**Pneumatic two-jaw angular gripper, 180° opening**

**Who needs it**
- Builders of machine-loading cells. They order in small batches at a list price and expect repairs on site.
- Each jaw swings 90° from parallel until it lies flat, so the work can pass straight over the gripper without a retract axis.

**Performance**
- Grip: 333 N per jaw, 25 mm from its pivot, at 5.5 bar, with the jaws 2° past parallel.
- Opening or closing time: 0.2 s.
- Opening adjustable from parallel to 90° per jaw with hand tools. At any setting, nothing fixed stands above the closed jaw tips.
- Free air: at most 0.2 litres per cycle at 5.5 bar, hoses excluded.
- Jaw side play: at most 0.06 mm in total at 20 °C.

**Loads and environment**
- Static, without damage: 266 N pull along the gripper's axis; 15.8 N m on one jaw about its pivot, when closed.
- Parts may lie off centre, so one jaw can touch first.
- Dry air, 0.7 to 8 bar; -28 to 80 °C. No routine greasing.
- Seals changed on site with hand tools.

**Size and mass**
- Closed: within 65 x 50 x 110 mm.
- At most 800 g without fingers.

**Must fit**
- Mounting plates: four M5 at 42 x 18 mm on the base, or at 42 x 12.7 mm on the back; M4 screws through from the front on that second pattern. Two 4 mm dowels, 42 mm apart, on base and back.
- Fingers with a 12 mm tongue and two M5 screws 12.7 mm apart, on either face of a jaw.
- M5 air fittings and 4 mm round Hall switches.

**Volume, cost and maker**
- 300 a year.
- Works cost at most 400 dollars; dedicated tooling at most 5,000 dollars.
- A small machining shop with three-axis machines and one fitter at the bench.

# The design

**Force at one end of the swing only**

The grip is 333 N at 25 mm, or 8.3 N m per jaw and 16.7 N m for both. It is needed only where the jaws close. The rest of the 92° swing moves nothing but jaws and fingers.

My first thought is a rack on the piston rod with a pinion on each jaw. Its torque is constant, so each closing stroke must be able to deliver 16.7 N m x 1.61 rad = 27 J. At 5.5 bar that takes 49 cm³ of cylinder whatever the pinion size, and about 0.63 litres of free air for a cycle. The limit is 0.2. A cam slot could shape the force, but its pin would bear on a line under 8.3 N m / 10 mm = 830 N, even with a 10 mm arm.

So I use a toggle. One piston pulls a crosshead down, and two short links push the jaw tails outward. As the jaws close, the links come nearly into line and the force climbs. The stroke is 19.1 mm in a 28.6 mm bore, so a cycle takes (642 + 566) mm² x 19.1 mm x 6.5 = 0.15 litres.

**Sizing the toggle**

The rod side closes, with 566 mm² and 311 N at 5.5 bar. The pivots stand 22 mm from the centre and the crosshead pins 13 mm. Each tail pin lies 10.5 mm below its pivot and 2.5 mm outboard. With 11.98 mm between eyes, the link stands 8° from level at the rated angle. Each link then carries 311 / 2 / sin 8° = 1.1 kN on a 9.9 mm arm: 11.1 N m, or about 445 N at the finger before friction.

Friction matters here. A coefficient of 0.1 on 4 mm pins adds 2 x 0.1 x 2 / 12 = 0.033 rad, nearly 2°, to the link's effective slope. With about 24 N of seal drag, a perfectly rigid linkage would give only some 315 N. Play and elastic give, which I put at 0.06 mm along the link, let it settle closer to line and bring the estimate above 400 N. This number needs a test before any other.

The piston lands on the base cap at 2.5° past parallel, with the links still 3° short of in line, so they can't pass over centre.

**When one jaw touches first**

Then one link takes the whole piston force. At 8 bar and the rated angle that is 453 / sin 8° = 3.3 kN, nearly all of it sideways on the crosshead. If the rod took it, the load would fall on the rod bush beside its seal, and the jaws would shift by the rod's clearance. Instead each crosshead pin runs on into a bronze shoe in a guideway cut in the body's cheek. The shoes share the load at 1.6 kN each, and the rod runs with 0.15 mm of clearance in its bush. The link also pushes up 13 mm off centre, which makes 453 N x 13 mm = 5.9 N m. The piston, about 40 mm below the pins, steadies that against the bore with some 150 N.

The links are phosphor bronze on hardened 4 mm dowels. The jaws turn on two bronze bushes each, about a 5 mm dowel pressed into both cheeks, so nothing turns in aluminium.

**Body and jaws**

After slot, cylinder and guideways the body holds about 199 - 42 - 26 - 4 = 127 cm³. In steel that is 1.0 kg, over the limit by itself. In aluminium it is 0.36 kg, and it lets the Hall switches read a magnet on the piston. I choose 7075-T6, hard anodised because jaws, shoes and piston all slide on it.

The tooling limit rules out casting or forging dies, which would still leave every bore and slot to machine. The body is milled from sawn bar in four set-ups. The cylinder, cap seat and bush seat are bored together, and the guideways are cut from that axis.

The jaws are 42CrMo4, bought pre-hardened so that no heat treatment moves the bores, then ground and chrome plated. They have a 12 mm channel on each face for the fingers.

Side play can't be left to chance. The body's flanks hold ±0.012 mm each and the jaw's ±0.005 mm. Taken at random, a nominal play of 0.035 mm would run from 0.001 to 0.069 mm: too tight in the cold and too loose at the other end. So each coated body is gauged, and its jaws and shoes are ground to suit. Jaw play is then 0.025 to 0.045 mm, or about 0.02 to 0.05 mm with the spread of the plating. At -28 °C the aluminium slot closes on the steel jaw by about 0.01 mm, and the jaw stays free.

The jaw bushes go in with a 4.8 mm bore, because pressing closes it. Both are then reamed to 5.02 H7 in one pass.

**A stop that stays below the tips**

Between parallel and 90° the rod's head rises 16.5 mm, so a stop must cover that. A plain set screw that ends flush with its lock nut at the parallel setting would stand about 10 mm above the jaw tips at 90°. I let the screw turn without rising. A collar and lock nut hold it in a steel bridge over the slot, and its M5 spindle runs a block up and down between the cheeks. From parallel to 90° takes 20.7 turns. The rod is hollow at the top and rises over the spindle's end. The screw's top stays at least 1.8 mm below the closed jaw tips.

**Air and seals**

M5 ports lead to the bore's two ends through 2 mm drillings. A quad ring seals the piston and O-rings seal the rod, the rod's end and the cap, all in low-temperature nitrile. Both moving seals have only 10% squeeze, so that the gripper moves at 0.7 bar. The cylinder narrows from 30 to 29.3 to 28.6 mm, so each seal passes the edges ahead of its own face unsqueezed. There are no cables inside; the switches go into a groove in the front.

The bronze piston, the rod and the aluminium cap are turned. A circlip holds the cap, and an M3 screw pulls it out.

**Assembly and service**

The rod bush goes in from the base. Rod, crosshead, links and shoes are joined on the bench and slid in from the top, with the body lying on its front. Each jaw slides in from its side. Its pivot pin is pressed in, then its link pin, through a hole in the back cheek. Piston, cap and circlip follow from below, and then the bridge goes on.

From the base, a fitter can reach the piston, rod-end and cap seals with circlip pliers, hex keys and a hook through the piston's screw hole. The rod seal sits above them in its bush. With the bridge off, the jaws can swing to about 140°, which lifts the rod's end some 2 mm above the seal's groove. The ring must then be hooked out and renewed from below, 40 mm inside the body.

**Check against the brief**

- Grip, 333 N: to be tested. Estimated above 400 N.
- Stroke in 0.2 s: to be tested, with the check valve in the line. The piston averages 95 mm/s, and air passes the 2 mm drilling at about 20 m/s.
- Opening, parallel to 90°: met. The block leaves 0.3 mm of travel beyond.
- Nothing above the closed tips: met, by 1.8 mm.
- Air: met, 0.15 litres.
- Side play: met, about 0.05 mm at most.
- Static pull, 266 N: met. All on one jaw, it puts 7 MPa of shear in the pivot pin, where hardened steel bears hundreds.
- Static moment, 15.8 N m: met. The link sees 1.6 kN, or 52 MPa on its 4 x 7.7 mm eyes; phosphor bronze bar yields above 250 MPa.
- One jaw touching first: not shown. At the rated angle 3.3 kN puts 107 MPa on the link's eyes, but the load climbs as the links settle closer to line. That peak must be worked out for eyes, pins and shoes.
- 0.7 to 8 bar: to be tested at the low end, where 40 N of thrust, less what the check valve takes, meets an estimated 24 N of drag.
- -28 to 80 °C: fits met, as the cold jaw keeps 0.01 mm of play and the hot pivot pins 0.006 - 0.003 = 0.003 mm of press; seals and grease to be tested.
- No routine greasing: to be tested. Everything is greased at assembly, but the slots have no wipers.
- Seals changed on site: to be tested for the rod seal, met for the other three.
- Size: met, about 58.4 x 43.4 x 98.3 mm with the jaws fully closed. Air fittings, hoses and the check valve beside the gripper aren't counted.
- Mass: met, about 700 g without the check valve. The buyer has yet to say whether the valve counts in size and mass.
- Mounting, fingers and fittings: met, with M5 at 42 x 18 mm on the base and 42 x 12.7 mm on the back, 4.2 mm ways for M4, dowels 42 mm apart, 12 mm channels with M5 at 12.7 mm, and M5 ports.
- Switches: they fit the groove; how well they read the magnet is to be tested.
- Works cost and tooling: not costed, which must be done before release. The check valve adds to the works cost.

The toggle has its price. At parallel the grip is about half the rated value, and I expect the full 333 N only from about 1.8° to 2.2° past parallel, so fingers must be set to meet the part there. Wear moves that window toward parallel: at 2°, about 0.03 mm more give along the link sets the piston on the cap and the grip goes. Link length, hole tolerances and a wear limit must be settled on that before release. The linkage doesn't lock, so the grip is lost with the air. A dropped part can hurt someone, so each gripper is packed with a pilot-operated check valve for the line to the upper port. The size leaves 6.6 mm in front of that port, too little for such a valve, so it is fixed beside the gripper, below the opened jaws, on at most 100 mm of hose, with its pilot teed off the line to the lower port. The model below leaves it out. If that short hose fails, the grip is still lost. This stays open until the buyer says whether guards keep people clear of a falling part. The valve has a hand vent on the gripper's side for the upper line; the lower line is vented at the cell's own valve. The label, still blank in the model, must say to shut off the air and vent both lines before service: at 8 bar, air trapped above the piston pushes the cap out with 453 N once the circlip is off, and air trapped under it with 674 mm² x 0.8 MPa = 539 N. How long the valve holds, and whether it lets go at 0.7 bar and at -28 °C, must be tested. Spare jaws and shoes must be ground to the gauged widths of their body. To change them, the bridge, cap and piston screw come off, the pivot pins are driven out from the front, and rod, crosshead, links and jaws lift out together; the link pins are then pressed out on the bench. Whether this can be done on site, and whether the pivot holes keep their press, must be tested.

design.py (build123d, millimetres) builds the pieces and their assembly, and ends with product, the parts list, where each made piece names the folder of its shop programs. Its other words: bodies: what moves as one, the first standing still; joins: how the copies of a body hold; joints: a tree, each at 0 in the pose drawn; after: joints that move first; holds_by: the pair that keeps a setting, or hand, or load; flexible: thin and springy; stops: copies that meet at the end of a range; loops: pins that close a linkage; couples: gears, screws, belts and cables; order: each copy with the way it comes from, and how far; show: about six seconds of the product at work; stands: false if it is held, hung or bolted down; mounted: what a wall, door or bench holds; comes_out: pulls right out; carries: the load of its use; yearly: how many are made in a year; spec: the ratings, loads, sizes and flows of such a product; drives: what moves each axis; tools: tool points with their payload; tolerances: datums, sizes and fits that matter, by piece.

FILE: design.py
"""Pneumatic 180 degree angular gripper, 28.6 mm bore.

One double-acting piston pulls a crosshead. Two bronze links join it to the tails of the jaws and come nearly
into line as the jaws close (a toggle). A screw in the bridge moves a stop block, which limits the opening.
"""
import math

from build123d import *


# Shop standards
EDGE, FINE_EDGE = 0.3, 0.15  # broken edges and hole mouths
DRILL_POINT = 118
PITCH = {3: 0.5, 4: 0.7, 5: 0.8, 6.35: 0.907}  # ISO coarse, and 1/4-28 UNF
TAP_DRILL = {3: 2.5, 4: 3.3, 5: 4.2}
TAP_ROOM = 1.5  # drilled depth under a thread
LEAD_ANGLE = 30  # lead-ins that a seal or a press fit passes
PIN_OVERSIZE, PIN_PRESS, PIN_PLAY = 0.008, -0.01, 0.02  # ISO 8734 dowels are bought at m6, so their fits are in the holes
HARD_COAT, CHROME = 0.025, 0.005  # on body and jaws; half of the hard coat grows outward
SHOE_PLAY, JAW_PLAY = 0.025, 0.035  # shoes and jaws are sized to their own body, as it gauges after coating

# Body
BODY_W, BODY_D, BODY_H = 55.9, 43.2, 82.4
BODY_R = 1
SLOT_W, SLOT_FLOOR = 19, 43.3
PIVOT_X, PIVOT_Z, PIVOT_D = 22, 61.7, 5
PIVOT_PIN_L, PIVOT_PRESS_D = 36, PIVOT_D + PIN_PRESS  # the pivot dowels stand fast in both cheeks
ACCESS_D = 4.2  # the jaws' link pins are pressed in through the back cheek
GUIDE_X, GUIDE_Y, GUIDE_W = 13, 13.2, 8.4  # a round-ended guideway for each crosshead pin
GUIDE_FLOOR = 47
RECESS_W, RECESS_DEPTH = 12.7, 2.5  # seat of the bridge
GROOVE_X, GROOVE_W, GROOVE_DEPTH = 6, 6, 4.5
GROOVE_ANGLE, DOVETAIL_END, GROOVE_END = 82, 43, 66.3

# Mounting faces: M4 socket screws (ISO 4762) from the front, M5 from the back or the base, 4 m6 dowels (ISO 8734)
MOUNT_X, MOUNT_ROWS, MOUNT_THREAD = 21, (14.3, 27), 5
COUNTERBORE_D = 8.2
COUNTERBORE_DEPTH, BACK_THREAD_DEPTH = 10, 10
BASE_HOLE_Y, BASE_THREAD_DEPTH = 9, 7.5
DOWEL_D, DOWEL_DEPTH, BACK_DOWEL_Z = 4, 5, 35

# Air ports for M5 fittings: the lower one opens, the upper one closes
PORT_X, PORT_ROWS, PORT_THREAD = -11.5, (7, 35), 5
PORT_THREAD_DEPTH = 6
PASSAGE_D, PASSAGE_DEPTH, PASSAGE_RISE = 2, 15.5, (0.9, 0)  # the lower drilling passes over the cap's seal

# Cylinder: mouth, seat and bore narrow in turn, so each seal passes the edges before its own face unsqueezed
MOUTH_D, MOUTH_DEPTH = 30, 3.9  # holds the circlip
SEAT_D, SEAT_DEPTH = 29.3, 9.3  # the cap seals here, and the lower drilling ends here
BORE_D, BORE_ROOF = 28.6, 37.6  # honed to Ra 0.4; the roof leaves 0.5 of stroke beyond 90 degrees
CLIP_GROOVE_D, CLIP_GROOVE_W, CLIP_Z = 31.4, 1.3, 2.1  # for a DIN 472 circlip 30 x 1.2
CLIP_T, CLIP_LUG, CLIP_B, CLIP_HOLE, CLIP_GAP = 1.2, 4.8, 3, 2, 5.5
CAP_D, CAP_T, CAP_BOSS_D, CAP_BOSS_H = SEAT_D - 0.08, 4, 16, 0.5  # the boss ends the closing stroke
CAP_RIM_D, CAP_RIM_T = MOUTH_D - 0.1, 0.5  # lies between the circlip and the seat's lead-in
CAP_GROOVE_D, CAP_GROOVE_W, CAP_LAND = 26.8, 2, 1.1
CAP_SEAL = (26.5, 1.5)
CAP_HUB_D, CAP_HUB_H, PULLER, PULLER_DEPTH = 8, 2.5, 3, 3.5  # an M3 screw pulls the cap for a seal change
BUSH_SEAT_D, BUSH_BORE, BUSH_L, BUSH_LEAD = 16, 10, 9.3, 0.4
BUSH_D = BUSH_SEAT_D + 0.05  # press fit, sealed with retaining compound
FLANGE_D, FLANGE_T, FLANGE_SEAT_D = 19, 1, 19.4
ROD_GROOVE_D, ROD_GROOVE_W, ROD_GROOVE_Z = 13.45, 2.6, 2.2  # 10% of squeeze, to run at 0.7 bar
ROD_SEAL = (9.5, 2)

# Piston
PISTON_D, PISTON_T = BORE_D - 0.1, 10.2
PISTON_FOOT, PISTON_LAND = 2.3, 1.4  # under and over the seal; the foot keeps it above the bore's lead-in
QUAD_GROOVE_D, QUAD_GROOVE_W, QUAD_CORD = 23.88, 3.3, 2.62  # for an AS568-119 quad ring at 10% of squeeze
MAGNET_OD, MAGNET_ID, MAGNET_T = 27, 20, 3
MAGNET_SEAT_D, MAGNET_Z = MAGNET_ID - 0.15, PISTON_FOOT + QUAD_GROOVE_W + PISTON_LAND  # with a gap for glue
JOINT_RECESS_D, JOINT_RECESS_DEPTH, JOINT_SEAL = 6.8, 0.75, (4.5, 1)  # seals the rod's end
PISTON_SCREW, PISTON_SCREW_L = 4, 12  # set with threadlocker
PISTON_HOLE_D, PISTON_HEAD_D, PISTON_HEAD_DEPTH = 4.5, 8, 4.3

# Rod, crosshead and links
ROD_D = BUSH_BORE - 0.15  # runs clear in the bush: the shoes take the side load
ROD_L, ROD_LEAD, ROD_THREAD_DEPTH = 38.3, 0.4, 10.5  # length to the head
ROD_HEAD_D, ROD_HEAD_T = 14, 1.5
ROD_HOLLOW_D, ROD_HOLLOW_DEPTH = 6, 17.5  # the rod rises over the end of the stop screw
ROD_RELIEF_D, ROD_RELIEF_W = 10.6, 0.9  # lets the grinding wheel run out under the head
PILOT_D, PILOT_DEPTH = ROD_D + 0.03, 2  # locates the rod in the piston
CROSSHEAD_BORE, CROSSHEAD_T, FORK_ROOT_X = 11, SLOT_W - 0.3, 8.4
HEAD_SEAT_D, HEAD_SEAT_DEPTH = ROD_HEAD_D + 0.4, ROD_HEAD_T - 0.1  # the rod's head stands just proud, to meet the stop
ROD_SEAT_D = CROSSHEAD_BORE + 0.05  # ground for a heavy press fit, which carries the opening force
EYE_R = 3.7  # round ends of links and crosshead
FORK_W = 8
LINK_L, LINK_T = 11.98, FORK_W - 0.3  # its length sets the angle at which the toggle gives the rated forces
WAIST_R = 12  # the link's waist clears the jaw's hub in mid swing
PIN_D, JAW_PIN_L, CROSSHEAD_PIN_L = 4, 16, 24
PIN_PRESS_D, PIN_RUNNING_D = PIN_D + PIN_PRESS, PIN_D + PIN_PLAY
SHOE_W, SHOE_H, SHOE_BACK = GUIDE_W - HARD_COAT - SHOE_PLAY, 9, 3.4  # ground to its guideway; it swivels on its pin to lie flat
SHOE_Y = GUIDE_Y - 0.2  # only its flanks bear, the nose runs clear

# Jaw, from its pivot; +x is outward
JAW_W, JAW_EDGE = SLOT_W - HARD_COAT - 2 * CHROME - JAW_PLAY, 0.5  # ground to its slot
JAW_OUT, JAW_IN, JAW_TIP, JAW_FOOT = 6.6, -7.6, 36.3, -14.2
TAIL_IN, TAIL_R, THROAT_Z, THROAT_R, THROAT_ANGLE = -3.4, 3, 0.3, 5, 30  # room for the crosshead
TAIL_PIN = (2.5, -10.5)
HEEL_R, WINDOW_Z, FORK_ANGLE = 1, -8.1, 26  # the fork's roof rises inward from the window, between link and bushes
CHANNEL_W, CHANNEL_DEPTH, CHANNEL_END, CHANNEL_END_R, CHANNEL_FLOOR_R = 12, 3.2, 10.3, 2.7, 1.5
FINGER_THREAD, FINGER_HOLES = 5, (17.6, 30.3)  # M5 screws hold the customer's fingers
JAW_BORE, PIVOT_BUSH_L, PIVOT_BUSH_SUNK = 7, 8, 0.2  # a bush from each flank; the gap between them holds grease
PIVOT_BUSH_D, PIVOT_BUSH_NOSE = JAW_BORE + 0.03, 6.5  # press fit and its lead-in
PIVOT_ROUGH_D = PIVOT_D - 0.2  # the bush is pressed in with this bore, which the press fit closes
PIVOT_RUNNING_D = PIVOT_D + PIN_PLAY  # reamed in the jaw, through both bushes in one pass
OPEN = 90  # degrees from parallel; the grip is rated at -2

# Bridge and opening stop
BRIDGE_W, BRIDGE_T = RECESS_W - 0.1, 8
BRIDGE_Z = BODY_H - RECESS_DEPTH
BRIDGE_TOP = BRIDGE_Z + BRIDGE_T
BRIDGE_SCREW, BRIDGE_SCREW_Y = 5, 15.5
BRIDGE_HEAD_D, BRIDGE_HEAD_DEPTH = 8.8, 5
BRIDGE_SCREW_L, BRIDGE_HOLE_D, BRIDGE_THREAD_DEPTH = 12, 5.5, 10.5  # set with threadlocker
STOP_D, STOP_KEY, STOP_TOP = 6.35, 3.18, 95.8  # 1/4-28 UNF
STOP_HOLE_D, STOP_PLAIN = 6.5, 3.5  # the screw turns in the bridge and keeps its height
SOCKET_DEPTH, SOCKET_PILOT_D, SOCKET_PILOT_DEPTH = 3.5, 3.25, 4.5
COLLAR_D, COLLAR_T, COLLAR_SEAT_D, COLLAR_SEAT_DEPTH = 9, 1.5, 9.4, 3  # the nut draws the collar against the bridge
SPINDLE, SPINDLE_L = 5, 23  # M5 under the collar: runs the block to any opening from 0 to 90 degrees
BLOCK_W, BLOCK_L, BLOCK_T = 10, SLOT_W - 0.6, 4.7  # the cheeks keep it from turning
COLLAR_Z = BRIDGE_Z + COLLAR_SEAT_DEPTH
STOP_L, THREAD_LEAD = STOP_TOP - COLLAR_Z, 0.6
CENTRE_D = 1.6  # the spindle is turned on a centre
NUT_AF, NUT_T = 11.11, 3.97

# Label
LABEL_W, LABEL_H, LABEL_R, LABEL_T = 26, 13, 1.8, 0.15
LABEL_X, LABEL_Z = -13.2, 49.3

SIDES = (1, -1)
UPRIGHT = (Align.CENTER, Align.CENTER, Align.MIN)
MOUNT_HOLES = [(side * MOUNT_X, z) for side in SIDES for z in MOUNT_ROWS]
BASE_HOLES = [(side * MOUNT_X, end * BASE_HOLE_Y) for side in SIDES for end in SIDES]


def tan(degrees):
    return math.tan(math.radians(degrees))


def tail_pin(angle):
    """x and z of the right jaw's link pin when the jaw is open by that angle."""
    pin = Vector(TAIL_PIN[0], 0, TAIL_PIN[1]).rotate(Axis.Y, angle)
    return PIVOT_X + pin.X, PIVOT_Z + pin.Z


def crosshead_z(angle):
    """Height of the crosshead's pins when the jaws are open by that angle."""
    x, z = tail_pin(angle)
    return z + math.sqrt(LINK_L**2 - (x - GUIDE_X) ** 2)


def jaw_angle(z):
    """How far the jaws are open when the crosshead's pins stand at that height."""
    across, up, tail = GUIDE_X - PIVOT_X, z - PIVOT_Z, math.hypot(*TAIL_PIN)
    reach = math.hypot(across, up)
    corner = math.acos((tail**2 + reach**2 - LINK_L**2) / (2 * tail * reach))
    return math.degrees(math.atan2(up, -across) + math.atan2(-TAIL_PIN[1], -TAIL_PIN[0]) - corner)


def lead(d0, d1):
    """Length of the lead-in between two diameters."""
    return abs(d1 - d0) / 2 / tan(LEAD_ANGLE)


# The jaw's side view: corners (x, z, radius)
JAW_OUTLINE = [
    (JAW_IN, JAW_TIP, 0),
    (JAW_OUT, JAW_TIP, 0),
    (JAW_OUT, JAW_FOOT, HEEL_R),
    (TAIL_IN, JAW_FOOT, TAIL_R),
    (TAIL_IN, THROAT_Z - (TAIL_IN - JAW_IN) * tan(THROAT_ANGLE), THROAT_R),
    (JAW_IN, THROAT_Z, 0),
]
ROD_SEAT_Z = ROD_L + HEAD_SEAT_DEPTH - 2 * EYE_R
ROD_TAPER_Z = ROD_SEAT_Z - lead(ROD_D, ROD_SEAT_D)
TAIL_X, TAIL_Z = tail_pin(0)
WAIST_ANGLE = math.asin(LINK_L / 2 / (EYE_R + WAIST_R))  # slope of the link's side where waist and eye meet


def hole(*steps, mouth=EDGE, point=False):
    """What a hole takes away, down from z = 0: steps (diameter, depth), a chamfered mouth, and the drill's point."""
    profile, top = [(0, 0), (steps[0][0] / 2 + mouth, 0)], mouth
    for d, depth in steps:
        profile += [(d / 2, -top), (d / 2, -depth)]
        top = depth
    profile.append((0, -top - point * steps[-1][0] / 2 / tan(DRILL_POINT / 2)))
    with BuildPart(mode=Mode.PRIVATE) as tool:
        with BuildSketch(Plane.XZ) as section:
            Polygon(*dict.fromkeys(profile), align=None)
        revolve(section.sketch, Axis.Z)
    return tool.part


def tapped(d, depth, point=True):
    """A blind tapped hole with its tap drill."""
    return hole((d, depth), (TAP_DRILL[d], depth + TAP_ROOM), point=point)


def socket(key, depth):
    """What a hexagon socket takes away, down from z = 0."""
    with BuildPart(mode=Mode.PRIVATE) as tool:
        with BuildSketch() as hexagon:
            RegularPolygon(key / 2, 6, major_radius=False)
        extrude(hexagon.sketch, amount=-depth)
    return tool.part


def front(x, z):
    return Plane((x, -BODY_D / 2, z), z_dir=(0, -1, 0)).location


def back(x, z):
    return Plane((x, BODY_D / 2, z), z_dir=(0, 1, 0)).location


def base(x, y):
    return Location((x, y, 0), (180, 0, 0))


def rims(part, radius):
    """The circular edges of that radius."""
    return part.edges().filter_by(GeomType.CIRCLE).filter_by(lambda edge: abs(edge.radius - radius) < 1e-4)


def make_body():
    with BuildPart() as body:
        with BuildSketch():
            RectangleRounded(BODY_W, BODY_D, BODY_R)
        extrude(amount=BODY_H)
        # Jaw slot, with a guideway in each cheek
        with BuildSketch(Plane.XY.offset(SLOT_FLOOR)):
            Rectangle(BODY_W, SLOT_W)
        extrude(amount=BODY_H - SLOT_FLOOR, mode=Mode.SUBTRACT)
        with BuildSketch(Plane.XY.offset(GUIDE_FLOOR)):
            with Locations(*[(side * GUIDE_X, side * GUIDE_Y / 2) for side in SIDES]):
                SlotCenterToCenter(GUIDE_Y, GUIDE_W, rotation=90)
        extrude(amount=BODY_H - GUIDE_FLOOR, mode=Mode.SUBTRACT)
        levels = body.edges().group_by(Axis.Z)
        chamfer(levels[0] + levels[-1], EDGE)
        # Seat of the bridge
        with Locations((0, 0, BRIDGE_Z)):
            Box(RECESS_W, BODY_D, RECESS_DEPTH, align=UPRIGHT, mode=Mode.SUBTRACT)
        with Locations(*[(0, side * BRIDGE_SCREW_Y, BRIDGE_Z) for side in SIDES]):
            add(tapped(BRIDGE_SCREW, BRIDGE_THREAD_DEPTH), mode=Mode.SUBTRACT)
        # Cylinder: mouth with circlip groove, cap seat, bore, and seat of the rod bush
        with BuildSketch(Plane.XZ):
            Polygon(
                (0, 0), (MOUTH_D / 2 + EDGE, 0), (MOUTH_D / 2, EDGE), (MOUTH_D / 2, MOUTH_DEPTH),
                (SEAT_D / 2, MOUTH_DEPTH + lead(MOUTH_D, SEAT_D)), (SEAT_D / 2, SEAT_DEPTH),
                (BORE_D / 2, SEAT_DEPTH + lead(SEAT_D, BORE_D)), (BORE_D / 2, BORE_ROOF),
                (FLANGE_SEAT_D / 2, BORE_ROOF), (FLANGE_SEAT_D / 2, BORE_ROOF + FLANGE_T),
                (BUSH_SEAT_D / 2 + EDGE, BORE_ROOF + FLANGE_T), (BUSH_SEAT_D / 2, BORE_ROOF + FLANGE_T + EDGE),
                (BUSH_SEAT_D / 2, SLOT_FLOOR), (0, SLOT_FLOOR), align=None)
        revolve(axis=Axis.Z, mode=Mode.SUBTRACT)
        with Locations((0, 0, CLIP_Z)):
            Cylinder(CLIP_GROOVE_D / 2, CLIP_GROOVE_W, align=UPRIGHT, mode=Mode.SUBTRACT)
        # Pivot holes, in line through both cheeks
        for face, mouth in ((front, FINE_EDGE), (back, EDGE)):
            with Locations(*[face(side * PIVOT_X, PIVOT_Z) for side in SIDES]):
                add(hole((PIVOT_PRESS_D, BODY_D / 2), mouth=mouth), mode=Mode.SUBTRACT)
        # Ways in for the jaws' link pins
        with Locations(*[back(side * TAIL_X, TAIL_Z) for side in SIDES]):
            add(hole((ACCESS_D, BODY_D / 2), mouth=FINE_EDGE), mode=Mode.SUBTRACT)
        # Air ports and their drillings
        for z, rise in zip(PORT_ROWS, PASSAGE_RISE):
            with Locations(front(PORT_X, z)):
                add(hole((PORT_THREAD, PORT_THREAD_DEPTH), (TAP_DRILL[PORT_THREAD], PORT_THREAD_DEPTH + TAP_ROOM), mouth=FINE_EDGE), mode=Mode.SUBTRACT)
            with Locations(front(PORT_X, z + rise)):
                add(hole((PASSAGE_D, PASSAGE_DEPTH), mouth=0, point=True), mode=Mode.SUBTRACT)
        # Mounting holes and dowel holes
        with Locations(*[front(x, z) for x, z in MOUNT_HOLES]):
            add(hole((COUNTERBORE_D, COUNTERBORE_DEPTH), (TAP_DRILL[MOUNT_THREAD], BODY_D), mouth=0), mode=Mode.SUBTRACT)
        with Locations(*[back(x, z) for x, z in MOUNT_HOLES]):
            add(hole((MOUNT_THREAD, BACK_THREAD_DEPTH)), mode=Mode.SUBTRACT)
        with Locations(*[base(x, y) for x, y in BASE_HOLES]):
            add(tapped(MOUNT_THREAD, BASE_THREAD_DEPTH), mode=Mode.SUBTRACT)
        with Locations(*[back(side * MOUNT_X, BACK_DOWEL_Z) for side in SIDES], *[base(side * MOUNT_X, 0) for side in SIDES]):
            add(hole((DOWEL_D, DOWEL_DEPTH), (DOWEL_D - 0.2, DOWEL_DEPTH + 1), point=True), mode=Mode.SUBTRACT)
        # Switch groove: a dovetail from the base, and a plain way in above it
        with BuildSketch():
            with Locations((GROOVE_X, GROOVE_DEPTH - BODY_D / 2)):
                Trapezoid(GROOVE_W, GROOVE_DEPTH, GROOVE_ANGLE, rotation=180, align=(Align.CENTER, Align.MIN))
        extrude(amount=DOVETAIL_END + GROOVE_W / 2, mode=Mode.SUBTRACT)
        with BuildSketch(Plane.XZ.offset(BODY_D / 2)):
            with Locations((GROOVE_X, (DOVETAIL_END + GROOVE_END) / 2)):
                SlotOverall(GROOVE_END - DOVETAIL_END, GROOVE_W, rotation=90)
        extrude(amount=-GROOVE_DEPTH, mode=Mode.SUBTRACT)
    return body.part


def channel():
    """What a finger channel takes away, from a face at x = 0 toward -x."""
    with BuildPart(mode=Mode.PRIVATE) as tool:
        with BuildSketch(Plane.YZ) as plan:
            with Locations((0, CHANNEL_END)):
                RectangleRounded(CHANNEL_W, JAW_TIP, CHANNEL_END_R, align=(Align.CENTER, Align.MIN))
        extrude(plan.sketch, amount=-CHANNEL_DEPTH)
        fillet(tool.edges().group_by(Axis.X)[0], CHANNEL_FLOOR_R)
    return tool.part


def make_jaw():
    with BuildPart() as jaw:
        with BuildSketch(Plane.XZ) as side_view:
            Polygon(*[corner[:2] for corner in reversed(JAW_OUTLINE)], align=None)
            for x, z, radius in JAW_OUTLINE:
                if radius:
                    fillet(side_view.vertices().sort_by_distance((x, z, 0))[0], radius)
            Circle(JAW_BORE / 2, mode=Mode.SUBTRACT)
            with Locations(TAIL_PIN):
                Circle(PIN_PRESS_D / 2, mode=Mode.SUBTRACT)
        extrude(amount=JAW_W / 2, both=True)
        chamfer([edge for flank in jaw.faces().filter_by(Axis.Y) for edge in flank.outer_wire().edges()], JAW_EDGE)
        chamfer(rims(jaw, JAW_BORE / 2) + rims(jaw, PIN_PRESS_D / 2), EDGE)
        # Fork for the link
        with BuildSketch(Plane.XZ):
            Polygon((JAW_IN, JAW_FOOT), (JAW_OUT, JAW_FOOT), (JAW_OUT, WINDOW_Z), (JAW_IN, WINDOW_Z + (JAW_OUT - JAW_IN) * tan(FORK_ANGLE)), align=None)
        extrude(amount=FORK_W / 2, both=True, mode=Mode.SUBTRACT)
        # A finger channel in each face, and the tapped holes through the web between them
        with Locations(Location((JAW_OUT, 0, 0)), Location((JAW_IN, 0, 0), (0, 0, 180))):
            add(channel(), mode=Mode.SUBTRACT)
        for x, turn in ((JAW_OUT - CHANNEL_DEPTH, 90), (JAW_IN + CHANNEL_DEPTH, -90)):
            with Locations(*[Location((x, 0, z), (0, turn, 0)) for z in FINGER_HOLES]):
                add(hole((FINGER_THREAD, JAW_OUT)), mode=Mode.SUBTRACT)
    return jaw.part


def make_pivot_bush():
    """With its bore as reamed in the jaw."""
    with BuildPart() as bush:
        with BuildSketch(Plane.XZ):
            Polygon(
                (PIVOT_RUNNING_D / 2, 0), (PIVOT_BUSH_D / 2, 0), (PIVOT_BUSH_D / 2, PIVOT_BUSH_L - lead(PIVOT_BUSH_NOSE, PIVOT_BUSH_D)),
                (PIVOT_BUSH_NOSE / 2, PIVOT_BUSH_L), (PIVOT_RUNNING_D / 2, PIVOT_BUSH_L), align=None)
        revolve(axis=Axis.Z)
        chamfer(rims(bush, PIVOT_RUNNING_D / 2), EDGE)
    return bush.part


def make_link():
    x, z = LINK_L / 2 - EYE_R * math.sin(WAIST_ANGLE), EYE_R * math.cos(WAIST_ANGLE)
    with BuildPart() as link:
        with BuildSketch(Plane.XZ):
            with BuildLine():
                for side in SIDES:
                    ThreePointArc((side * x, z), (side * (LINK_L / 2 + EYE_R), 0), (side * x, -z))
                    RadiusArc((side * x, side * z), (-side * x, side * z), WAIST_R)
            make_face()
            with GridLocations(LINK_L, 0, 2, 1):
                Circle(PIN_RUNNING_D / 2, mode=Mode.SUBTRACT)
        extrude(amount=LINK_T / 2, both=True)
        chamfer(link.faces().filter_by(Axis.Y).edges(), EDGE)
    return link.part


def make_crosshead():
    with BuildPart() as crosshead:
        with BuildSketch(Plane.XZ):
            SlotCenterToCenter(2 * GUIDE_X, 2 * EYE_R)
            with GridLocations(2 * GUIDE_X, 0, 2, 1):
                Circle(PIN_PRESS_D / 2, mode=Mode.SUBTRACT)
        extrude(amount=CROSSHEAD_T / 2, both=True)
        chamfer(crosshead.faces().filter_by(Axis.Y).edges(), EDGE)
        # A fork at each end
        with GridLocations(2 * GUIDE_X, 0, 2, 1):
            Box(2 * (GUIDE_X - FORK_ROOT_X), FORK_W, 2 * EYE_R, mode=Mode.SUBTRACT)
        # Seat of the rod and its head
        with Locations((0, 0, EYE_R - HEAD_SEAT_DEPTH)):
            Cylinder(HEAD_SEAT_D / 2, HEAD_SEAT_DEPTH, align=UPRIGHT, mode=Mode.SUBTRACT)
            add(hole((CROSSHEAD_BORE, 2 * EYE_R)), mode=Mode.SUBTRACT)
    return crosshead.part


def make_guide_shoe():
    with BuildPart() as shoe:
        with BuildSketch():
            Circle(SHOE_W / 2)
            Rectangle(SHOE_W, SHOE_H, align=(Align.CENTER, Align.MAX))
            split(bisect_by=Plane.XZ.offset(SHOE_BACK), keep=Keep.BOTTOM)
        extrude(amount=SHOE_H / 2, both=True)
        chamfer(shoe.faces().filter_by(Axis.Z).edges(), EDGE)
        with Locations(Location((0, -SHOE_BACK, 0), (90, 0, 0))):
            add(hole((PIN_RUNNING_D, GUIDE_W)), mode=Mode.SUBTRACT)
    return shoe.part


def make_piston_rod():
    with BuildPart() as rod:
        with BuildSketch(Plane.XZ):
            Polygon(
                (0, 0), (ROD_D / 2 - ROD_LEAD, 0), (ROD_D / 2, ROD_LEAD / tan(LEAD_ANGLE)), (ROD_D / 2, ROD_TAPER_Z),
                (ROD_SEAT_D / 2, ROD_SEAT_Z), (ROD_SEAT_D / 2, ROD_L), (ROD_HEAD_D / 2, ROD_L),
                (ROD_HEAD_D / 2, ROD_L + ROD_HEAD_T), (0, ROD_L + ROD_HEAD_T), align=None)
            with Locations((ROD_RELIEF_D / 2, ROD_L)):
                Rectangle(ROD_HEAD_D, ROD_RELIEF_W, align=(Align.MIN, Align.MAX), mode=Mode.SUBTRACT)
        revolve(axis=Axis.Z)
        chamfer(rims(rod, ROD_HEAD_D / 2), EDGE)
        with Locations(base(0, 0)):
            add(tapped(PISTON_SCREW, ROD_THREAD_DEPTH), mode=Mode.SUBTRACT)
        with Locations((0, 0, ROD_L + ROD_HEAD_T)):
            add(hole((ROD_HOLLOW_D, ROD_HOLLOW_DEPTH), point=True), mode=Mode.SUBTRACT)
    return rod.part


def make_rod_bush():
    with BuildPart() as bush:
        with BuildSketch(Plane.XZ):
            Polygon(
                (BUSH_BORE / 2, 0), (FLANGE_D / 2, 0), (FLANGE_D / 2, FLANGE_T), (BUSH_D / 2, FLANGE_T),
                (BUSH_D / 2, BUSH_L - BUSH_LEAD / tan(LEAD_ANGLE)), (BUSH_D / 2 - BUSH_LEAD, BUSH_L), (BUSH_BORE / 2, BUSH_L), align=None)
        revolve(axis=Axis.Z)
        chamfer(rims(bush, BUSH_BORE / 2) + rims(bush, FLANGE_D / 2).sort_by(Axis.Z)[:1], EDGE)
        with Locations((0, 0, ROD_GROOVE_Z)):
            Cylinder(ROD_GROOVE_D / 2, ROD_GROOVE_W, align=UPRIGHT, mode=Mode.SUBTRACT)
    return bush.part


def make_piston():
    with BuildPart() as piston:
        Cylinder(PISTON_D / 2, MAGNET_Z, align=UPRIGHT)
        Cylinder(MAGNET_SEAT_D / 2, PISTON_T, align=UPRIGHT)
        chamfer(rims(piston, PISTON_D / 2) + rims(piston, MAGNET_SEAT_D / 2).sort_by(Axis.Z)[-1:], EDGE)
        with BuildSketch(Plane.XZ):
            with Locations((QUAD_GROOVE_D / 2, PISTON_FOOT)):
                Rectangle(PISTON_D, QUAD_GROOVE_W, align=Align.MIN)
        revolve(axis=Axis.Z, mode=Mode.SUBTRACT)
        # Pilot for the rod and recess for its seal above, the screw's head below
        with Locations((0, 0, PISTON_T)):
            add(hole((PILOT_D, PILOT_DEPTH), (JOINT_RECESS_D, PILOT_DEPTH + JOINT_RECESS_DEPTH), (PISTON_HOLE_D, PISTON_T)), mode=Mode.SUBTRACT)
        with Locations(base(0, 0)):
            add(hole((PISTON_HEAD_D, PISTON_HEAD_DEPTH)), mode=Mode.SUBTRACT)
    return piston.part


def make_base_cap():
    with BuildPart() as cap:
        with BuildSketch(Plane.XZ):
            Polygon(
                (0, 0), (CAP_RIM_D / 2, 0), (CAP_RIM_D / 2, CAP_RIM_T), (CAP_D / 2, CAP_RIM_T + lead(CAP_RIM_D, CAP_D)),
                (CAP_D / 2, CAP_T - EDGE), (CAP_D / 2 - EDGE, CAP_T), (0, CAP_T), align=None)
        revolve(axis=Axis.Z)
        # The piston lands on the boss, and air gets under it all round
        Cylinder(CAP_BOSS_D / 2, CAP_T + CAP_BOSS_H, align=UPRIGHT)
        with BuildSketch(Plane.XZ):
            with Locations((CAP_GROOVE_D / 2, CAP_LAND)):
                Rectangle(CAP_D, CAP_GROOVE_W, align=Align.MIN)
        revolve(axis=Axis.Z, mode=Mode.SUBTRACT)
        # Hub with a blind thread to pull it by
        with Locations((0, 0, -CAP_HUB_H)):
            Cylinder(CAP_HUB_D / 2, CAP_HUB_H, align=UPRIGHT)
        chamfer(rims(cap, CAP_HUB_D / 2).sort_by(Axis.Z)[0], EDGE)
        with Locations(Pos(0, 0, -CAP_HUB_H) * base(0, 0)):
            add(tapped(PULLER, PULLER_DEPTH), mode=Mode.SUBTRACT)
    return cap.part


def make_bridge():
    with BuildPart() as bridge:
        Box(BRIDGE_W, BODY_D, BRIDGE_T, align=UPRIGHT)
        chamfer(bridge.faces().filter_by(Axis.Z).edges(), EDGE)
        with Locations(*[(0, side * BRIDGE_SCREW_Y, BRIDGE_T) for side in SIDES]):
            add(hole((BRIDGE_HEAD_D, BRIDGE_HEAD_DEPTH), (BRIDGE_HOLE_D, BRIDGE_T), mouth=0), mode=Mode.SUBTRACT)
        # Bearing of the stop screw, and the seat of its collar
        with Locations((0, 0, BRIDGE_T)):
            add(hole((STOP_HOLE_D, BRIDGE_T)), mode=Mode.SUBTRACT)
        with Locations(base(0, 0)):
            add(hole((COLLAR_SEAT_D, COLLAR_SEAT_DEPTH), mouth=0), mode=Mode.SUBTRACT)
        with Locations(Pos(0, 0, COLLAR_SEAT_DEPTH) * base(0, 0)):
            add(hole((STOP_HOLE_D, BRIDGE_T)), mode=Mode.SUBTRACT)
    return bridge.part


def make_stop_screw():
    with BuildPart() as screw:
        with Locations((0, 0, -COLLAR_T)):
            Cylinder(COLLAR_D / 2, COLLAR_T, align=UPRIGHT)
            Cylinder(SPINDLE / 2, SPINDLE_L, align=(Align.CENTER, Align.CENTER, Align.MAX))
        Cylinder(STOP_D / 2, STOP_L, align=UPRIGHT)
        chamfer(rims(screw, COLLAR_D / 2), FINE_EDGE)
        ends = screw.edges().group_by(Axis.Z)
        chamfer(ends[0] + ends[-1], THREAD_LEAD)
        with Locations((0, 0, -COLLAR_T - SPINDLE_L)):
            Cone(CENTRE_D / 2, 0, CENTRE_D / 2, align=UPRIGHT, mode=Mode.SUBTRACT)
        # Broached socket, with room for the chips under it
        with Locations((0, 0, STOP_L)):
            add(hole((SOCKET_PILOT_D, SOCKET_PILOT_DEPTH), point=True), mode=Mode.SUBTRACT)
            add(socket(STOP_KEY, SOCKET_DEPTH), mode=Mode.SUBTRACT)
    return screw.part


def make_stop_block():
    with BuildPart() as block:
        Box(BLOCK_W, BLOCK_L, BLOCK_T, align=UPRIGHT)
        chamfer(block.faces().filter_by(Axis.Z).edges(), EDGE)
        with Locations((0, 0, BLOCK_T), base(0, 0)):
            add(hole((SPINDLE, BLOCK_T), mouth=FINE_EDGE), mode=Mode.SUBTRACT)
    return block.part


def make_label():
    with BuildPart() as label:
        with BuildSketch():
            RectangleRounded(LABEL_W, LABEL_H, LABEL_R)
        extrude(amount=LABEL_T)
    return label.part


# Bought parts


def make_cap_screw(d, length):
    """ISO 4762."""
    head, key = {4: (7, 3), 5: (8.5, 4)}[d]
    with BuildPart() as screw:
        Cylinder(head / 2, d, align=UPRIGHT)
        chamfer(rims(screw, head / 2).sort_by(Axis.Z)[-1], 0.08 * d)
        Cylinder(d / 2, length, align=(Align.CENTER, Align.CENTER, Align.MAX))
        chamfer(rims(screw, d / 2).sort_by(Axis.Z)[0], 0.12 * d)
        with Locations((0, 0, d)):
            add(socket(key, 0.55 * d), mode=Mode.SUBTRACT)
    return screw.part


def make_lock_nut():
    with BuildPart() as nut:
        with BuildSketch():
            RegularPolygon(NUT_AF / 2, 6, major_radius=False)
            Circle(STOP_D / 2, mode=Mode.SUBTRACT)
        extrude(amount=NUT_T)
        crown = 0.47 * NUT_AF  # both faces are chamfered at 30 degrees from here
        with BuildSketch(Plane.XZ):
            Polygon((0, 0), (crown, 0), (crown + NUT_T / 2 / tan(30), NUT_T / 2), (crown, NUT_T), (0, NUT_T), align=None)
        revolve(axis=Axis.Z, mode=Mode.INTERSECT)
    return nut.part


def make_dowel(d, length):
    """ISO 8734."""
    radius, tip = (d + PIN_OVERSIZE) / 2, {4: 0.63, 5: 0.8}[d]
    with BuildPart() as pin:
        with Locations((0, 0, tip)):
            Cylinder(radius, length - tip, align=UPRIGHT)
        fillet(pin.edges().sort_by(Axis.Z)[-1], 0.08 * d)
        Cone(radius - tip * tan(15), radius, tip, align=UPRIGHT)
    return pin.part


def make_o_ring(bore, cord):
    with BuildPart() as ring:
        Torus((bore + cord) / 2, cord / 2)
    return ring.part


def make_quad_ring():
    """Stretched on to the piston; its four lobes press on groove and bore."""
    lobe = 0.2 * QUAD_CORD
    with BuildPart() as ring:
        with BuildSketch(Plane.XZ):
            with Locations(((QUAD_GROOVE_D + BORE_D) / 4, 0)):
                Rectangle(QUAD_CORD - 1.2 * lobe, QUAD_CORD - 1.2 * lobe)
                with GridLocations(QUAD_CORD - 2 * lobe, QUAD_CORD - 2 * lobe, 2, 2):
                    Circle(lobe)
        revolve(axis=Axis.Z)
    return ring.part


def make_magnet():
    with BuildPart() as magnet:
        with BuildSketch():
            Circle(MAGNET_OD / 2)
            Circle(MAGNET_ID / 2, mode=Mode.SUBTRACT)
        extrude(amount=MAGNET_T)
        chamfer(magnet.edges().filter_by(GeomType.CIRCLE), EDGE)
    return magnet.part


def make_circlip():
    """DIN 472, sprung into its groove."""
    outer = CLIP_GROOVE_D / 2
    reach, across = outer - CLIP_LUG + CLIP_HOLE, CLIP_GAP / 2 + CLIP_HOLE
    turn = math.asin(across / reach)
    with BuildPart() as ring:
        with BuildSketch() as flat:
            Circle(outer + CLIP_B)
            with Locations((0, -0.2 * CLIP_B)):
                Circle(outer - 0.8 * CLIP_B, mode=Mode.SUBTRACT)
            with Locations(Location((0, 0, 0), (0, 0, math.degrees(turn)))):
                with Locations((-CLIP_GAP / 4, -outer)):
                    Rectangle(2 * CLIP_HOLE + CLIP_GAP / 2, 2 * CLIP_LUG)
            mirror(about=Plane.YZ)
            Circle(outer, mode=Mode.INTERSECT)
            Rectangle(CLIP_GAP, 2 * outer, align=(Align.CENTER, Align.MAX), mode=Mode.SUBTRACT)
            fillet(flat.vertices(), 0.2 * CLIP_B)
            with Locations(*[(side * across, -reach * math.cos(turn)) for side in SIDES]):
                Circle(CLIP_HOLE / 2, mode=Mode.SUBTRACT)
        extrude(amount=CLIP_T)
    return ring.part

# Places, with the jaws parallel
CROSSHEAD_Z = crosshead_z(0)
LINK_SLOPE = math.degrees(math.atan2(CROSSHEAD_Z - TAIL_Z, TAIL_X - GUIDE_X))
ROD_Z = CROSSHEAD_Z + EYE_R - HEAD_SEAT_DEPTH - ROD_L
PISTON_Z = ROD_Z + PILOT_DEPTH - PISTON_T
CAP_Z = CLIP_Z + CLIP_T

# Travel of the piston from there. It lands on the cap with the jaws 2.5 degrees past parallel and the links 3 degrees short of in line
SHUT_TRAVEL, OPEN_TRAVEL = CAP_Z + CAP_T + CAP_BOSS_H - PISTON_Z, crosshead_z(OPEN) - CROSSHEAD_Z
CLOSED = jaw_angle(CROSSHEAD_Z + SHUT_TRAVEL)

# The stop block stands set for the full opening; it runs down until the jaws stay parallel, and up to the bridge
BLOCK_Z = ROD_Z + ROD_L + ROD_HEAD_T + OPEN_TRAVEL
BLOCK_RANGE = [-OPEN_TRAVEL, BRIDGE_Z - BLOCK_T - BLOCK_Z]
BLOCK_FEED = -PITCH[SPINDLE] / 360  # for each degree of the stop screw

# Air: 5.5 bar rated, 8 bar at most; the rod's side closes
RATED_BAR, PEAK_BAR, STROKE_SECONDS = 5.5, 8, 0.2
GRIP_NEWTONS, GRIP_ARM = 333, 25  # rated at -2 degrees; the toggle gives half of it at parallel and an eighth in mid swing
PULL_NEWTONS, JAW_MOMENT = 266, 15.8  # static ratings
CLOSING_AREA = math.pi / 4 * (BORE_D**2 - ROD_D**2)
RATED_FORCE, PEAK_FORCE = (round(CLOSING_AREA * bar / 10) for bar in (RATED_BAR, PEAK_BAR))

if __name__ == "__main__":
    jaw, link, shoe, pivot_bush = make_jaw(), make_link(), make_guide_shoe(), make_pivot_bush()
    pivot_pin, jaw_pin, crosshead_pin = make_dowel(PIVOT_D, PIVOT_PIN_L), make_dowel(PIN_D, JAW_PIN_L), make_dowel(PIN_D, CROSSHEAD_PIN_L)
    bridge_screw = make_cap_screw(BRIDGE_SCREW, BRIDGE_SCREW_L)
    halves = [Rot(0, 0, 0), Rot(0, 0, 180)]  # right, then left
    pivots = [half * Pos(PIVOT_X, 0, PIVOT_Z) for half in halves]
    assembly = Compound(children=[
        Location((0, 0, 0)) * make_body(),  # Body-1
        *[pivot * jaw for pivot in pivots],  # Jaw
        *[Location((side * PIVOT_X, end * (JAW_W / 2 - PIVOT_BUSH_SUNK), PIVOT_Z), (end * 90, 0, 0)) * pivot_bush for side in SIDES for end in SIDES],  # Pivot bush
        *[Location((side * PIVOT_X, -PIVOT_PIN_L / 2, PIVOT_Z), (-90, 0, 0)) * pivot_pin for side in SIDES],  # Pivot pin
        *[Location((side * TAIL_X, -JAW_PIN_L / 2, TAIL_Z), (-90, 0, 0)) * jaw_pin for side in SIDES],  # Jaw pin
        *[half * Location(((TAIL_X + GUIDE_X) / 2, 0, (TAIL_Z + CROSSHEAD_Z) / 2), (0, LINK_SLOPE, 0)) * link for half in halves],  # Link
        *[half * Location((GUIDE_X, EDGE - CROSSHEAD_T / 2, CROSSHEAD_Z), (-90, 0, 0)) * crosshead_pin for half in halves],  # Crosshead pin
        *[half * Pos(GUIDE_X, SHOE_Y, CROSSHEAD_Z) * shoe for half in halves],  # Guide shoe
        Location((0, 0, CROSSHEAD_Z)) * make_crosshead(),  # Crosshead-1
        Location((0, 0, ROD_Z)) * make_piston_rod(),  # Piston rod-1
        Location((0, 0, BORE_ROOF)) * make_rod_bush(),  # Rod bush-1
        Location((0, 0, BORE_ROOF + ROD_GROOVE_Z + ROD_GROOVE_W / 2)) * make_o_ring(*ROD_SEAL),  # Rod seal-1
        Location((0, 0, PISTON_Z)) * make_piston(),  # Piston-1
        Location((0, 0, PISTON_Z + PISTON_FOOT + QUAD_GROOVE_W / 2)) * make_quad_ring(),  # Piston seal-1
        Location((0, 0, PISTON_Z + MAGNET_Z)) * make_magnet(),  # Magnet-1
        Location((0, 0, ROD_Z - JOINT_RECESS_DEPTH / 2)) * make_o_ring(*JOINT_SEAL),  # Rod end seal-1
        Location((0, 0, PISTON_Z + PISTON_HEAD_DEPTH), (180, 0, 0)) * make_cap_screw(PISTON_SCREW, PISTON_SCREW_L),  # Piston screw-1
        Location((0, 0, CAP_Z)) * make_base_cap(),  # Base cap-1
        Location((0, 0, CAP_Z + CAP_LAND + CAP_GROOVE_W / 2)) * make_o_ring(*CAP_SEAL),  # Cap seal-1
        Location((0, 0, CLIP_Z)) * make_circlip(),  # Circlip-1
        Location((0, 0, BRIDGE_Z)) * make_bridge(),  # Bridge-1
        *[half * Pos(0, -BRIDGE_SCREW_Y, BRIDGE_TOP - BRIDGE_HEAD_DEPTH) * bridge_screw for half in halves],  # Bridge screw
        Location((0, 0, COLLAR_Z)) * make_stop_screw(),  # Stop screw-1
        Location((0, 0, BLOCK_Z)) * make_stop_block(),  # Stop block-1
        Location((0, 0, BRIDGE_TOP)) * make_lock_nut(),  # Lock nut-1
        Location((LABEL_X, -BODY_D / 2, LABEL_Z), (90, 0, 0)) * make_label(),  # Label-1
    ])

UP, DOWN, FRONT, BACK = [0, 0, 1], [0, 0, -1], [0, -1, 0], [0, 1, 0]
HANDS = {"right": 1, "left": -1}
PIVOT_BUSHES = {1: ["Pivot bush-1", "Pivot bush-2"], 2: ["Pivot bush-3", "Pivot bush-4"]}  # of each jaw: back, then front
SHOE_SWIVEL = math.degrees((GUIDE_W - SHOE_W) / (SHOE_H - 2 * EDGE))  # until its flanks meet the guideway
NUT_SLACK = 180  # degrees that free the stop screw
FORK_CHEEK_Y = (FORK_W + CROSSHEAD_T) / 4  # midway through a fork's cheek
TOGGLE_POSITION = 0.02  # tolerance zone of the toggle's pin holes
BODY_PLACE, SHOE_PLACE, JAW_PLACE = 0.012, 0.003, 0.005  # plus or minus, on each flank that slides; on shoe and jaw, about the width that suits the body


def thread(male, d, start, end):
    return {"male": male, "d": d, "pitch": PITCH[d], "from": [0, 0, start], "to": [0, 0, end]}


def o_ring(size):
    return {"bought": "ORING {}x{}".format(*size), "material": "rubber NBR", "finish": "black rubber"}


def pin_hole(x, y, z, size="H7"):
    return {"at": [x, y, z], "size": size, "position": TOGGLE_POSITION}


def flank(x, y, z, place):
    return {"at": [x, y, z], "place": place}


def dowel(d, length, grams):
    return {"bought": f"hardened dowel pin {d} m6 x {length}, steel, ISO 8734", "material": "hardened steel, 60 HRC", "finish": "ground steel", "grams": grams}


# Supply: dry air at 0.7 to 8 bar from the host's four-way valve, which also carries the stop circuit.
# Lower port: under the piston, opens. Upper port: rod side, closes. There is no board and no cable;
# 4 mm Hall switches (5 to 24 V), sold apart with their clamps, go into the front groove and read the piston's magnet.
product = {
    "name": "Pneumatic 180 degree angular gripper",
    "yearly": 300,
    "pieces": {
        "Body": {"folder": "body", "material": "aluminium 7075-T6", "finish": "#585553 hard anodised aluminium"},
        "Jaw": {"folder": "jaw", "material": "alloy steel 42CrMo4", "finish": "#dcdde0 satin chrome"},
        "Pivot bush": {"folder": "pivot_bush", "material": "phosphor bronze", "finish": "#c9a95c bronze"},
        "Link": {"folder": "link", "material": "phosphor bronze", "finish": "#c9a95c bronze"},
        "Crosshead": {"folder": "crosshead", "material": "alloy steel 42CrMo4", "finish": "blackened steel"},
        "Guide shoe": {"folder": "guide_shoe", "material": "phosphor bronze", "finish": "#c9a95c bronze"},
        "Piston rod": {"folder": "piston_rod", "material": "alloy steel 42CrMo4", "finish": "ground steel"},
        "Rod bush": {"folder": "rod_bush", "material": "phosphor bronze", "finish": "#c9a95c bronze"},
        "Piston": {"folder": "piston", "material": "phosphor bronze", "finish": "#c9a95c bronze"},
        "Base cap": {"folder": "base_cap", "material": "aluminium 6061-T6", "finish": "#585553 anodised aluminium"},
        "Bridge": {"folder": "bridge", "material": "steel C45", "finish": "#585553 phosphated steel"},
        "Stop screw": {"folder": "stop_screw", "material": "alloy steel 42CrMo4", "finish": "blackened steel",
                       "threads": [thread(True, STOP_D, STOP_L, STOP_PLAIN), thread(True, SPINDLE, -COLLAR_T - SPINDLE_L, -COLLAR_SEAT_DEPTH)]},
        "Stop block": {"folder": "stop_block", "material": "steel C45", "finish": "blackened steel", "threads": [thread(False, SPINDLE, 0, BLOCK_T)]},
        "Label": {"folder": "label", "material": "PET", "finish": "#4e4c4c plastic"},
        "Pivot pin": dowel(PIVOT_D, PIVOT_PIN_L, 5.55),
        "Jaw pin": dowel(PIN_D, JAW_PIN_L, 1.58),
        "Crosshead pin": dowel(PIN_D, CROSSHEAD_PIN_L, 2.37),
        "Piston screw": {"bought": f"ISO4762 M{PISTON_SCREW}x{PISTON_SCREW_L}", "finish": "blackened steel"},
        "Bridge screw": {"bought": f"ISO4762 M{BRIDGE_SCREW}x{BRIDGE_SCREW_L}", "finish": "#55524e phosphated steel"},
        "Lock nut": {"bought": "hex jam nut 1/4-28 UNF, ASME B18.2.2", "material": "stainless steel 304", "finish": "stainless steel", "grams": 2.3,
                     "threads": [thread(False, STOP_D, 0, NUT_T)]},
        # All four seals are of a low-temperature nitrile, for -28 to 80 C
        "Piston seal": {"bought": "quad ring seal AS568-119, 23.47 x 2.62, NBR", "material": "rubber NBR", "finish": "black rubber", "grams": 0.6},
        "Rod seal": o_ring(ROD_SEAL),
        "Rod end seal": o_ring(JOINT_SEAL),
        "Cap seal": o_ring(CAP_SEAL),
        "Magnet": {"bought": f"bonded ring magnet {MAGNET_OD} x {MAGNET_ID} x {MAGNET_T}, magnetised along", "material": "bonded neodymium magnet", "finish": "black plastic", "grams": 4.6},
        "Circlip": {"bought": "bore circlip DIN 472 30 x 1.2, groove 31.4 x 1.3", "material": "spring steel", "finish": "blackened spring steel", "grams": 1.95, "flexible": True},
    },
    # Each pair of the toggle's pin holes is reamed in one set-up, and measured one from the other
    "tolerances": {
        "Body": {"datums": [[0, BODY_D / 2, PIVOT_Z], [PIVOT_X, GUIDE_Y, PIVOT_Z], [-PIVOT_X, GUIDE_Y, PIVOT_Z]], "features": [
            *[pin_hole(side * PIVOT_X, end * GUIDE_Y, PIVOT_Z, "H6") for side in SIDES for end in SIDES],
            *[flank(0, end * SLOT_W / 2, PIVOT_Z, BODY_PLACE) for end in SIDES],
            *[flank(side * GUIDE_X + end * GUIDE_W / 2, side * (SLOT_W / 2 + GUIDE_Y) / 2, PIVOT_Z, BODY_PLACE) for side in SIDES for end in SIDES]]},
        "Jaw": {"datums": [[0, JAW_W / 2, CHANNEL_END], [0, 0, 0]], "features": [
            *[pin_hole(TAIL_PIN[0], end * FORK_CHEEK_Y, TAIL_PIN[1]) for end in SIDES],
            *[flank(0, end * JAW_W / 2, CHANNEL_END, JAW_PLACE) for end in SIDES]]},
        "Link": {"datums": [[0, LINK_T / 2, 0], [LINK_L / 2, 0, 0]], "features": [pin_hole(side * LINK_L / 2, 0, 0) for side in SIDES]},
        "Crosshead": {"datums": [[0, CROSSHEAD_T / 2, 0], [GUIDE_X, FORK_CHEEK_Y, 0]], "features": [
            pin_hole(side * GUIDE_X, end * FORK_CHEEK_Y, 0) for side in SIDES for end in SIDES]},
        "Guide shoe": {"features": [flank(side * SHOE_W / 2, -SHOE_BACK / 2, 0, SHOE_PLACE) for side in SIDES]},
        # The seat is gauged on the loose bush, the bore in the jaw with one plug through both bushes
        "Pivot bush": {"features": [{"at": [d / 2, 0, PIVOT_BUSH_L / 2], "size": size} for d, size in ((PIVOT_BUSH_D, "js7"), (PIVOT_RUNNING_D, "H7"))]},
    },
    "bodies": {
        "frame": ["Body-1"],
        "piston": ["Piston-1", "Piston seal-1", "Magnet-1", "Rod end seal-1", "Piston screw-1", "Piston rod-1", "Crosshead-1",
                   "Crosshead pin-1", "Crosshead pin-2"],
        "right shoe": ["Guide shoe-1"],
        "left shoe": ["Guide shoe-2"],
        "right link": ["Link-1"],
        "left link": ["Link-2"],
        "right jaw": ["Jaw-1", *PIVOT_BUSHES[1], "Jaw pin-1"],
        "left jaw": ["Jaw-2", *PIVOT_BUSHES[2], "Jaw pin-2"],
        "stop screw": ["Stop screw-1"],
        "stop block": ["Stop block-1"],
        "lock nut": ["Lock nut-1"],
    },
    "joins": [
        ["Rod bush-1", "Body-1", "press"],
        ["Piston rod-1", "Crosshead-1", "press"],
        *[[f"Crosshead pin-{n}", "Crosshead-1", "press"] for n in (1, 2)],
        *[[f"Pivot pin-{n}", "Body-1", "press"] for n in (1, 2)],
        *[[bush, f"Jaw-{n}", "press"] for n in (1, 2) for bush in PIVOT_BUSHES[n]],
        *[[f"Jaw pin-{n}", f"Jaw-{n}", "press"] for n in (1, 2)],
        ["Magnet-1", "Piston-1", "glue"],
        ["Label-1", "Body-1", "glue"],  # self-adhesive
    ],
    "joints": [
        {"name": "piston", "type": "slide", "on": "frame", "moves": "piston", "at": [0, 0, BORE_ROOF + BUSH_L / 2], "axis": UP,
         "range": [SHUT_TRAVEL, OPEN_TRAVEL]},
        *[{"name": f"{hand} jaw", "type": "hinge", "on": "frame", "moves": f"{hand} jaw", "at": [side * PIVOT_X, 0, PIVOT_Z], "axis": [0, side, 0],
           "range": [CLOSED, OPEN]} for hand, side in HANDS.items()],
        *[{"name": f"{hand} link", "type": "hinge", "on": "piston", "moves": f"{hand} link", "at": [side * GUIDE_X, 0, CROSSHEAD_Z], "axis": [0, side, 0]}
          for hand, side in HANDS.items()],
        *[{"name": f"{hand} shoe", "type": "hinge", "on": "piston", "moves": f"{hand} shoe", "at": [side * GUIDE_X, side * SHOE_Y, CROSSHEAD_Z], "axis": [0, side, 0],
           "range": [-SHOE_SWIVEL, SHOE_SWIVEL]} for hand, side in HANDS.items()],
        {"name": "stop screw", "type": "hinge", "on": "frame", "moves": "stop screw", "at": [0, 0, COLLAR_Z + STOP_PLAIN / 2], "axis": UP,
         "range": sorted(travel / BLOCK_FEED for travel in BLOCK_RANGE), "after": {"lock nut": NUT_SLACK}, "holds_by": ["Lock nut-1", "Bridge-1"]},
        {"name": "stop block", "type": "slide", "on": "frame", "moves": "stop block", "at": [0, 0, BLOCK_Z + BLOCK_T / 2], "axis": UP, "range": BLOCK_RANGE},
        {"name": "lock nut", "type": "screw", "on": "stop screw", "moves": "lock nut", "at": [0, 0, BRIDGE_TOP + NUT_T / 2], "axis": UP, "pitch": PITCH[STOP_D],
         "range": [0, 360 * (STOP_TOP - BRIDGE_TOP) / PITCH[STOP_D]], "comes_out": True, "holds_by": ["Lock nut-1", "Bridge-1"]},
    ],
    "couples": [{"follows": "stop block", "drive": "stop screw", "ratio": BLOCK_FEED, "between": ["Stop block-1", "Stop screw-1"]}],
    "loops": [{"between": [f"{hand} link", f"{hand} jaw"], "at": [side * TAIL_X, 0, TAIL_Z], "axis": BACK} for hand, side in HANDS.items()],
    "stops": [
        {"joint": "piston", "at": SHUT_TRAVEL, "between": ["Piston-1", "Base cap-1"]},
        {"joint": "piston", "at": OPEN_TRAVEL, "between": ["Piston rod-1", "Stop block-1"]},
        {"joint": "stop block", "at": BLOCK_RANGE[0], "between": ["Stop block-1", "Piston rod-1"]},
        {"joint": "stop block", "at": BLOCK_RANGE[1], "between": ["Stop block-1", "Bridge-1"]},
        {"joint": "lock nut", "at": 0, "between": ["Lock nut-1", "Bridge-1"]},
    ],
    # The closing force and the mean speed; it opens on the full bore, with 353 N at 5.5 bar
    "drives": [{"joint": "piston", "by": ["Body-1", "Piston-1"], "rated": RATED_FORCE, "peak": PEAK_FORCE,
                "speed": round((OPEN_TRAVEL - SHUT_TRAVEL) / STROKE_SECONDS), "brake": False}],
    # No payload is rated; this is what a friction grip holds with fingers of 50 mm and a safety factor of 4
    "tools": [{"on": "Jaw-1", "at": [0, 0, PIVOT_Z + JAW_TIP], "payload_kg": 1.8}],
    # Greased for life as it is put together: bore, rod and seals with a low-temperature cylinder grease;
    # bushes, link eyes, shoes, jaw flanks and the stop's thread with a lithium grease with molybdenum disulphide.
    "order": [
        {"put": ["Body-1"], "then": f"gauge the coated guideways and slot at their narrowest; grind this body's shoes to {SHOE_PLAY:g} of play "
                                    f"and its jaws to {JAW_PLAY:g} of play once plated, and keep them with it as a set"},
        {"group": "gland", "steps": [{"put": ["Rod bush-1"]}, {"put": ["Rod seal-1"], "from": DOWN, "travel": 10}]},
        {"put": ["@gland"], "from": DOWN, "travel": 55},
        {"group": "drive", "steps": [
            {"put": ["Crosshead-1"]},
            {"put": ["Piston rod-1"], "from": UP, "travel": 45},
            *[step for n, side in enumerate(SIDES, 1) for step in (
                {"put": [f"Link-{n}"], "from": [side, 0, 0], "travel": 15},
                {"put": [f"Crosshead pin-{n}"], "from": [0, side, 0], "travel": 25},
                {"put": [f"Guide shoe-{n}"], "from": [0, side, 0], "travel": 12})],
        ]},
        # The body lies on its front: all pins stand upright, and the greased links stay as they are laid
        {"put": ["@drive"], "from": UP, "travel": 75},
        # Each jaw is bushed and reamed beforehand, away from the body.
        # One hand slides a jaw in along the lower cheek and holds it; the other presses its two pins in with a stepped punch.
        # A feeler strip between jaw and upper cheek keeps the side play while the pivot pin goes in
        *[step for n, side in enumerate(SIDES, 1) for step in (
            {"group": f"jaw {n}", "steps": [
                {"put": [f"Jaw-{n}"]},
                *[{"put": [bush], "from": way, "travel": 12} for bush, way in zip(PIVOT_BUSHES[n], (BACK, FRONT))],
            ], "then": f"ream both pressed bushes in line from {PIVOT_ROUGH_D:g} to {PIVOT_RUNNING_D:g} H7, wash, gauge and grease"},
            {"put": [f"@jaw {n}"], "from": [side, 0, 0], "travel": 20},
            {"put": [f"Pivot pin-{n}"], "from": BACK, "travel": 45},
            {"put": [f"Jaw pin-{n}"], "from": BACK, "travel": 35})],
        {"group": "piston", "steps": [
            {"put": ["Piston-1"]},
            {"put": ["Piston seal-1"], "from": UP, "travel": 12},
            {"put": ["Magnet-1"], "from": UP, "travel": 8},
            {"put": ["Rod end seal-1"], "from": UP, "travel": 8},
        ]},
        {"put": ["@piston"], "from": DOWN, "travel": 25},
        {"put": ["Piston screw-1"], "from": DOWN, "travel": 30},
        {"group": "cap", "steps": [{"put": ["Base cap-1"]}, {"put": ["Cap seal-1"], "from": UP, "travel": 8}]},
        {"put": ["@cap"], "from": DOWN, "travel": 15},
        {"put": ["Circlip-1"], "from": DOWN, "travel": 10},
        {"group": "stop", "steps": [
            {"put": ["Bridge-1"]},
            {"put": ["Stop screw-1"], "from": DOWN, "travel": 20},
            {"put": ["Lock nut-1"], "from": UP, "travel": 15},
            {"put": ["Stop block-1"], "from": DOWN, "travel": 25},
        ]},
        {"put": ["@stop"], "from": UP, "travel": 45},
        {"put": ["Bridge screw-1", "Bridge screw-2"], "from": UP, "travel": 30},
        {"put": ["Label-1"], "from": FRONT, "travel": 10},
    ],
    "show": [
        *[{"move": {"piston": travel}, "seconds": 1.3} for travel in (OPEN_TRAVEL, SHUT_TRAVEL) * 2],
        {"move": {"piston": 0}, "seconds": 0.5},
    ],
    "stands": False,
    "mounted": ["Body-1"],
    "carries": [{"on": ["Jaw-1", "Jaw-2"], "newtons": PULL_NEWTONS, "way": UP}],
    "spec": {
        "size": [BODY_W, BODY_D, None],
        "grams": 700,
        "celsius": [-28, 80],
        "mates": [["Body-1", "M5"], ["Jaw-1", "M5"], ["Jaw-2", "M5"]],
        "loads": [{"in": "Body-1", "bar": PEAK_BAR}, {"joint": "right jaw", "newton_metres": JAW_MOMENT},
                  *[{"on": f"Jaw-{n}", "newtons": GRIP_NEWTONS, "way": [side, 0, 0], "at": [side * (PIVOT_X + JAW_IN), 0, PIVOT_Z + GRIP_ARM]} for n, side in enumerate(SIDES, 1)]],
        "flows": [{"of": "air", "bar": PEAK_BAR, "in": [PORT_X, 2 - BODY_D / 2, z], "out": [0, -BORE_D / 2 + 2, inside], "bore": PASSAGE_D}
                  for z, inside in zip(PORT_ROWS, (PISTON_Z - 1, BORE_ROOF - 1))],
        # The grip holds at the shut end only, where the piston moves 70 mm a radian and more; at full opening it moves 10
        "work": [{"drive": "piston", "by": "fluid", "out": "right jaw", "travel": OPEN - CLOSED, "newtons": GRIP_NEWTONS * GRIP_ARM, "rated": RATED_FORCE}],
    },
}
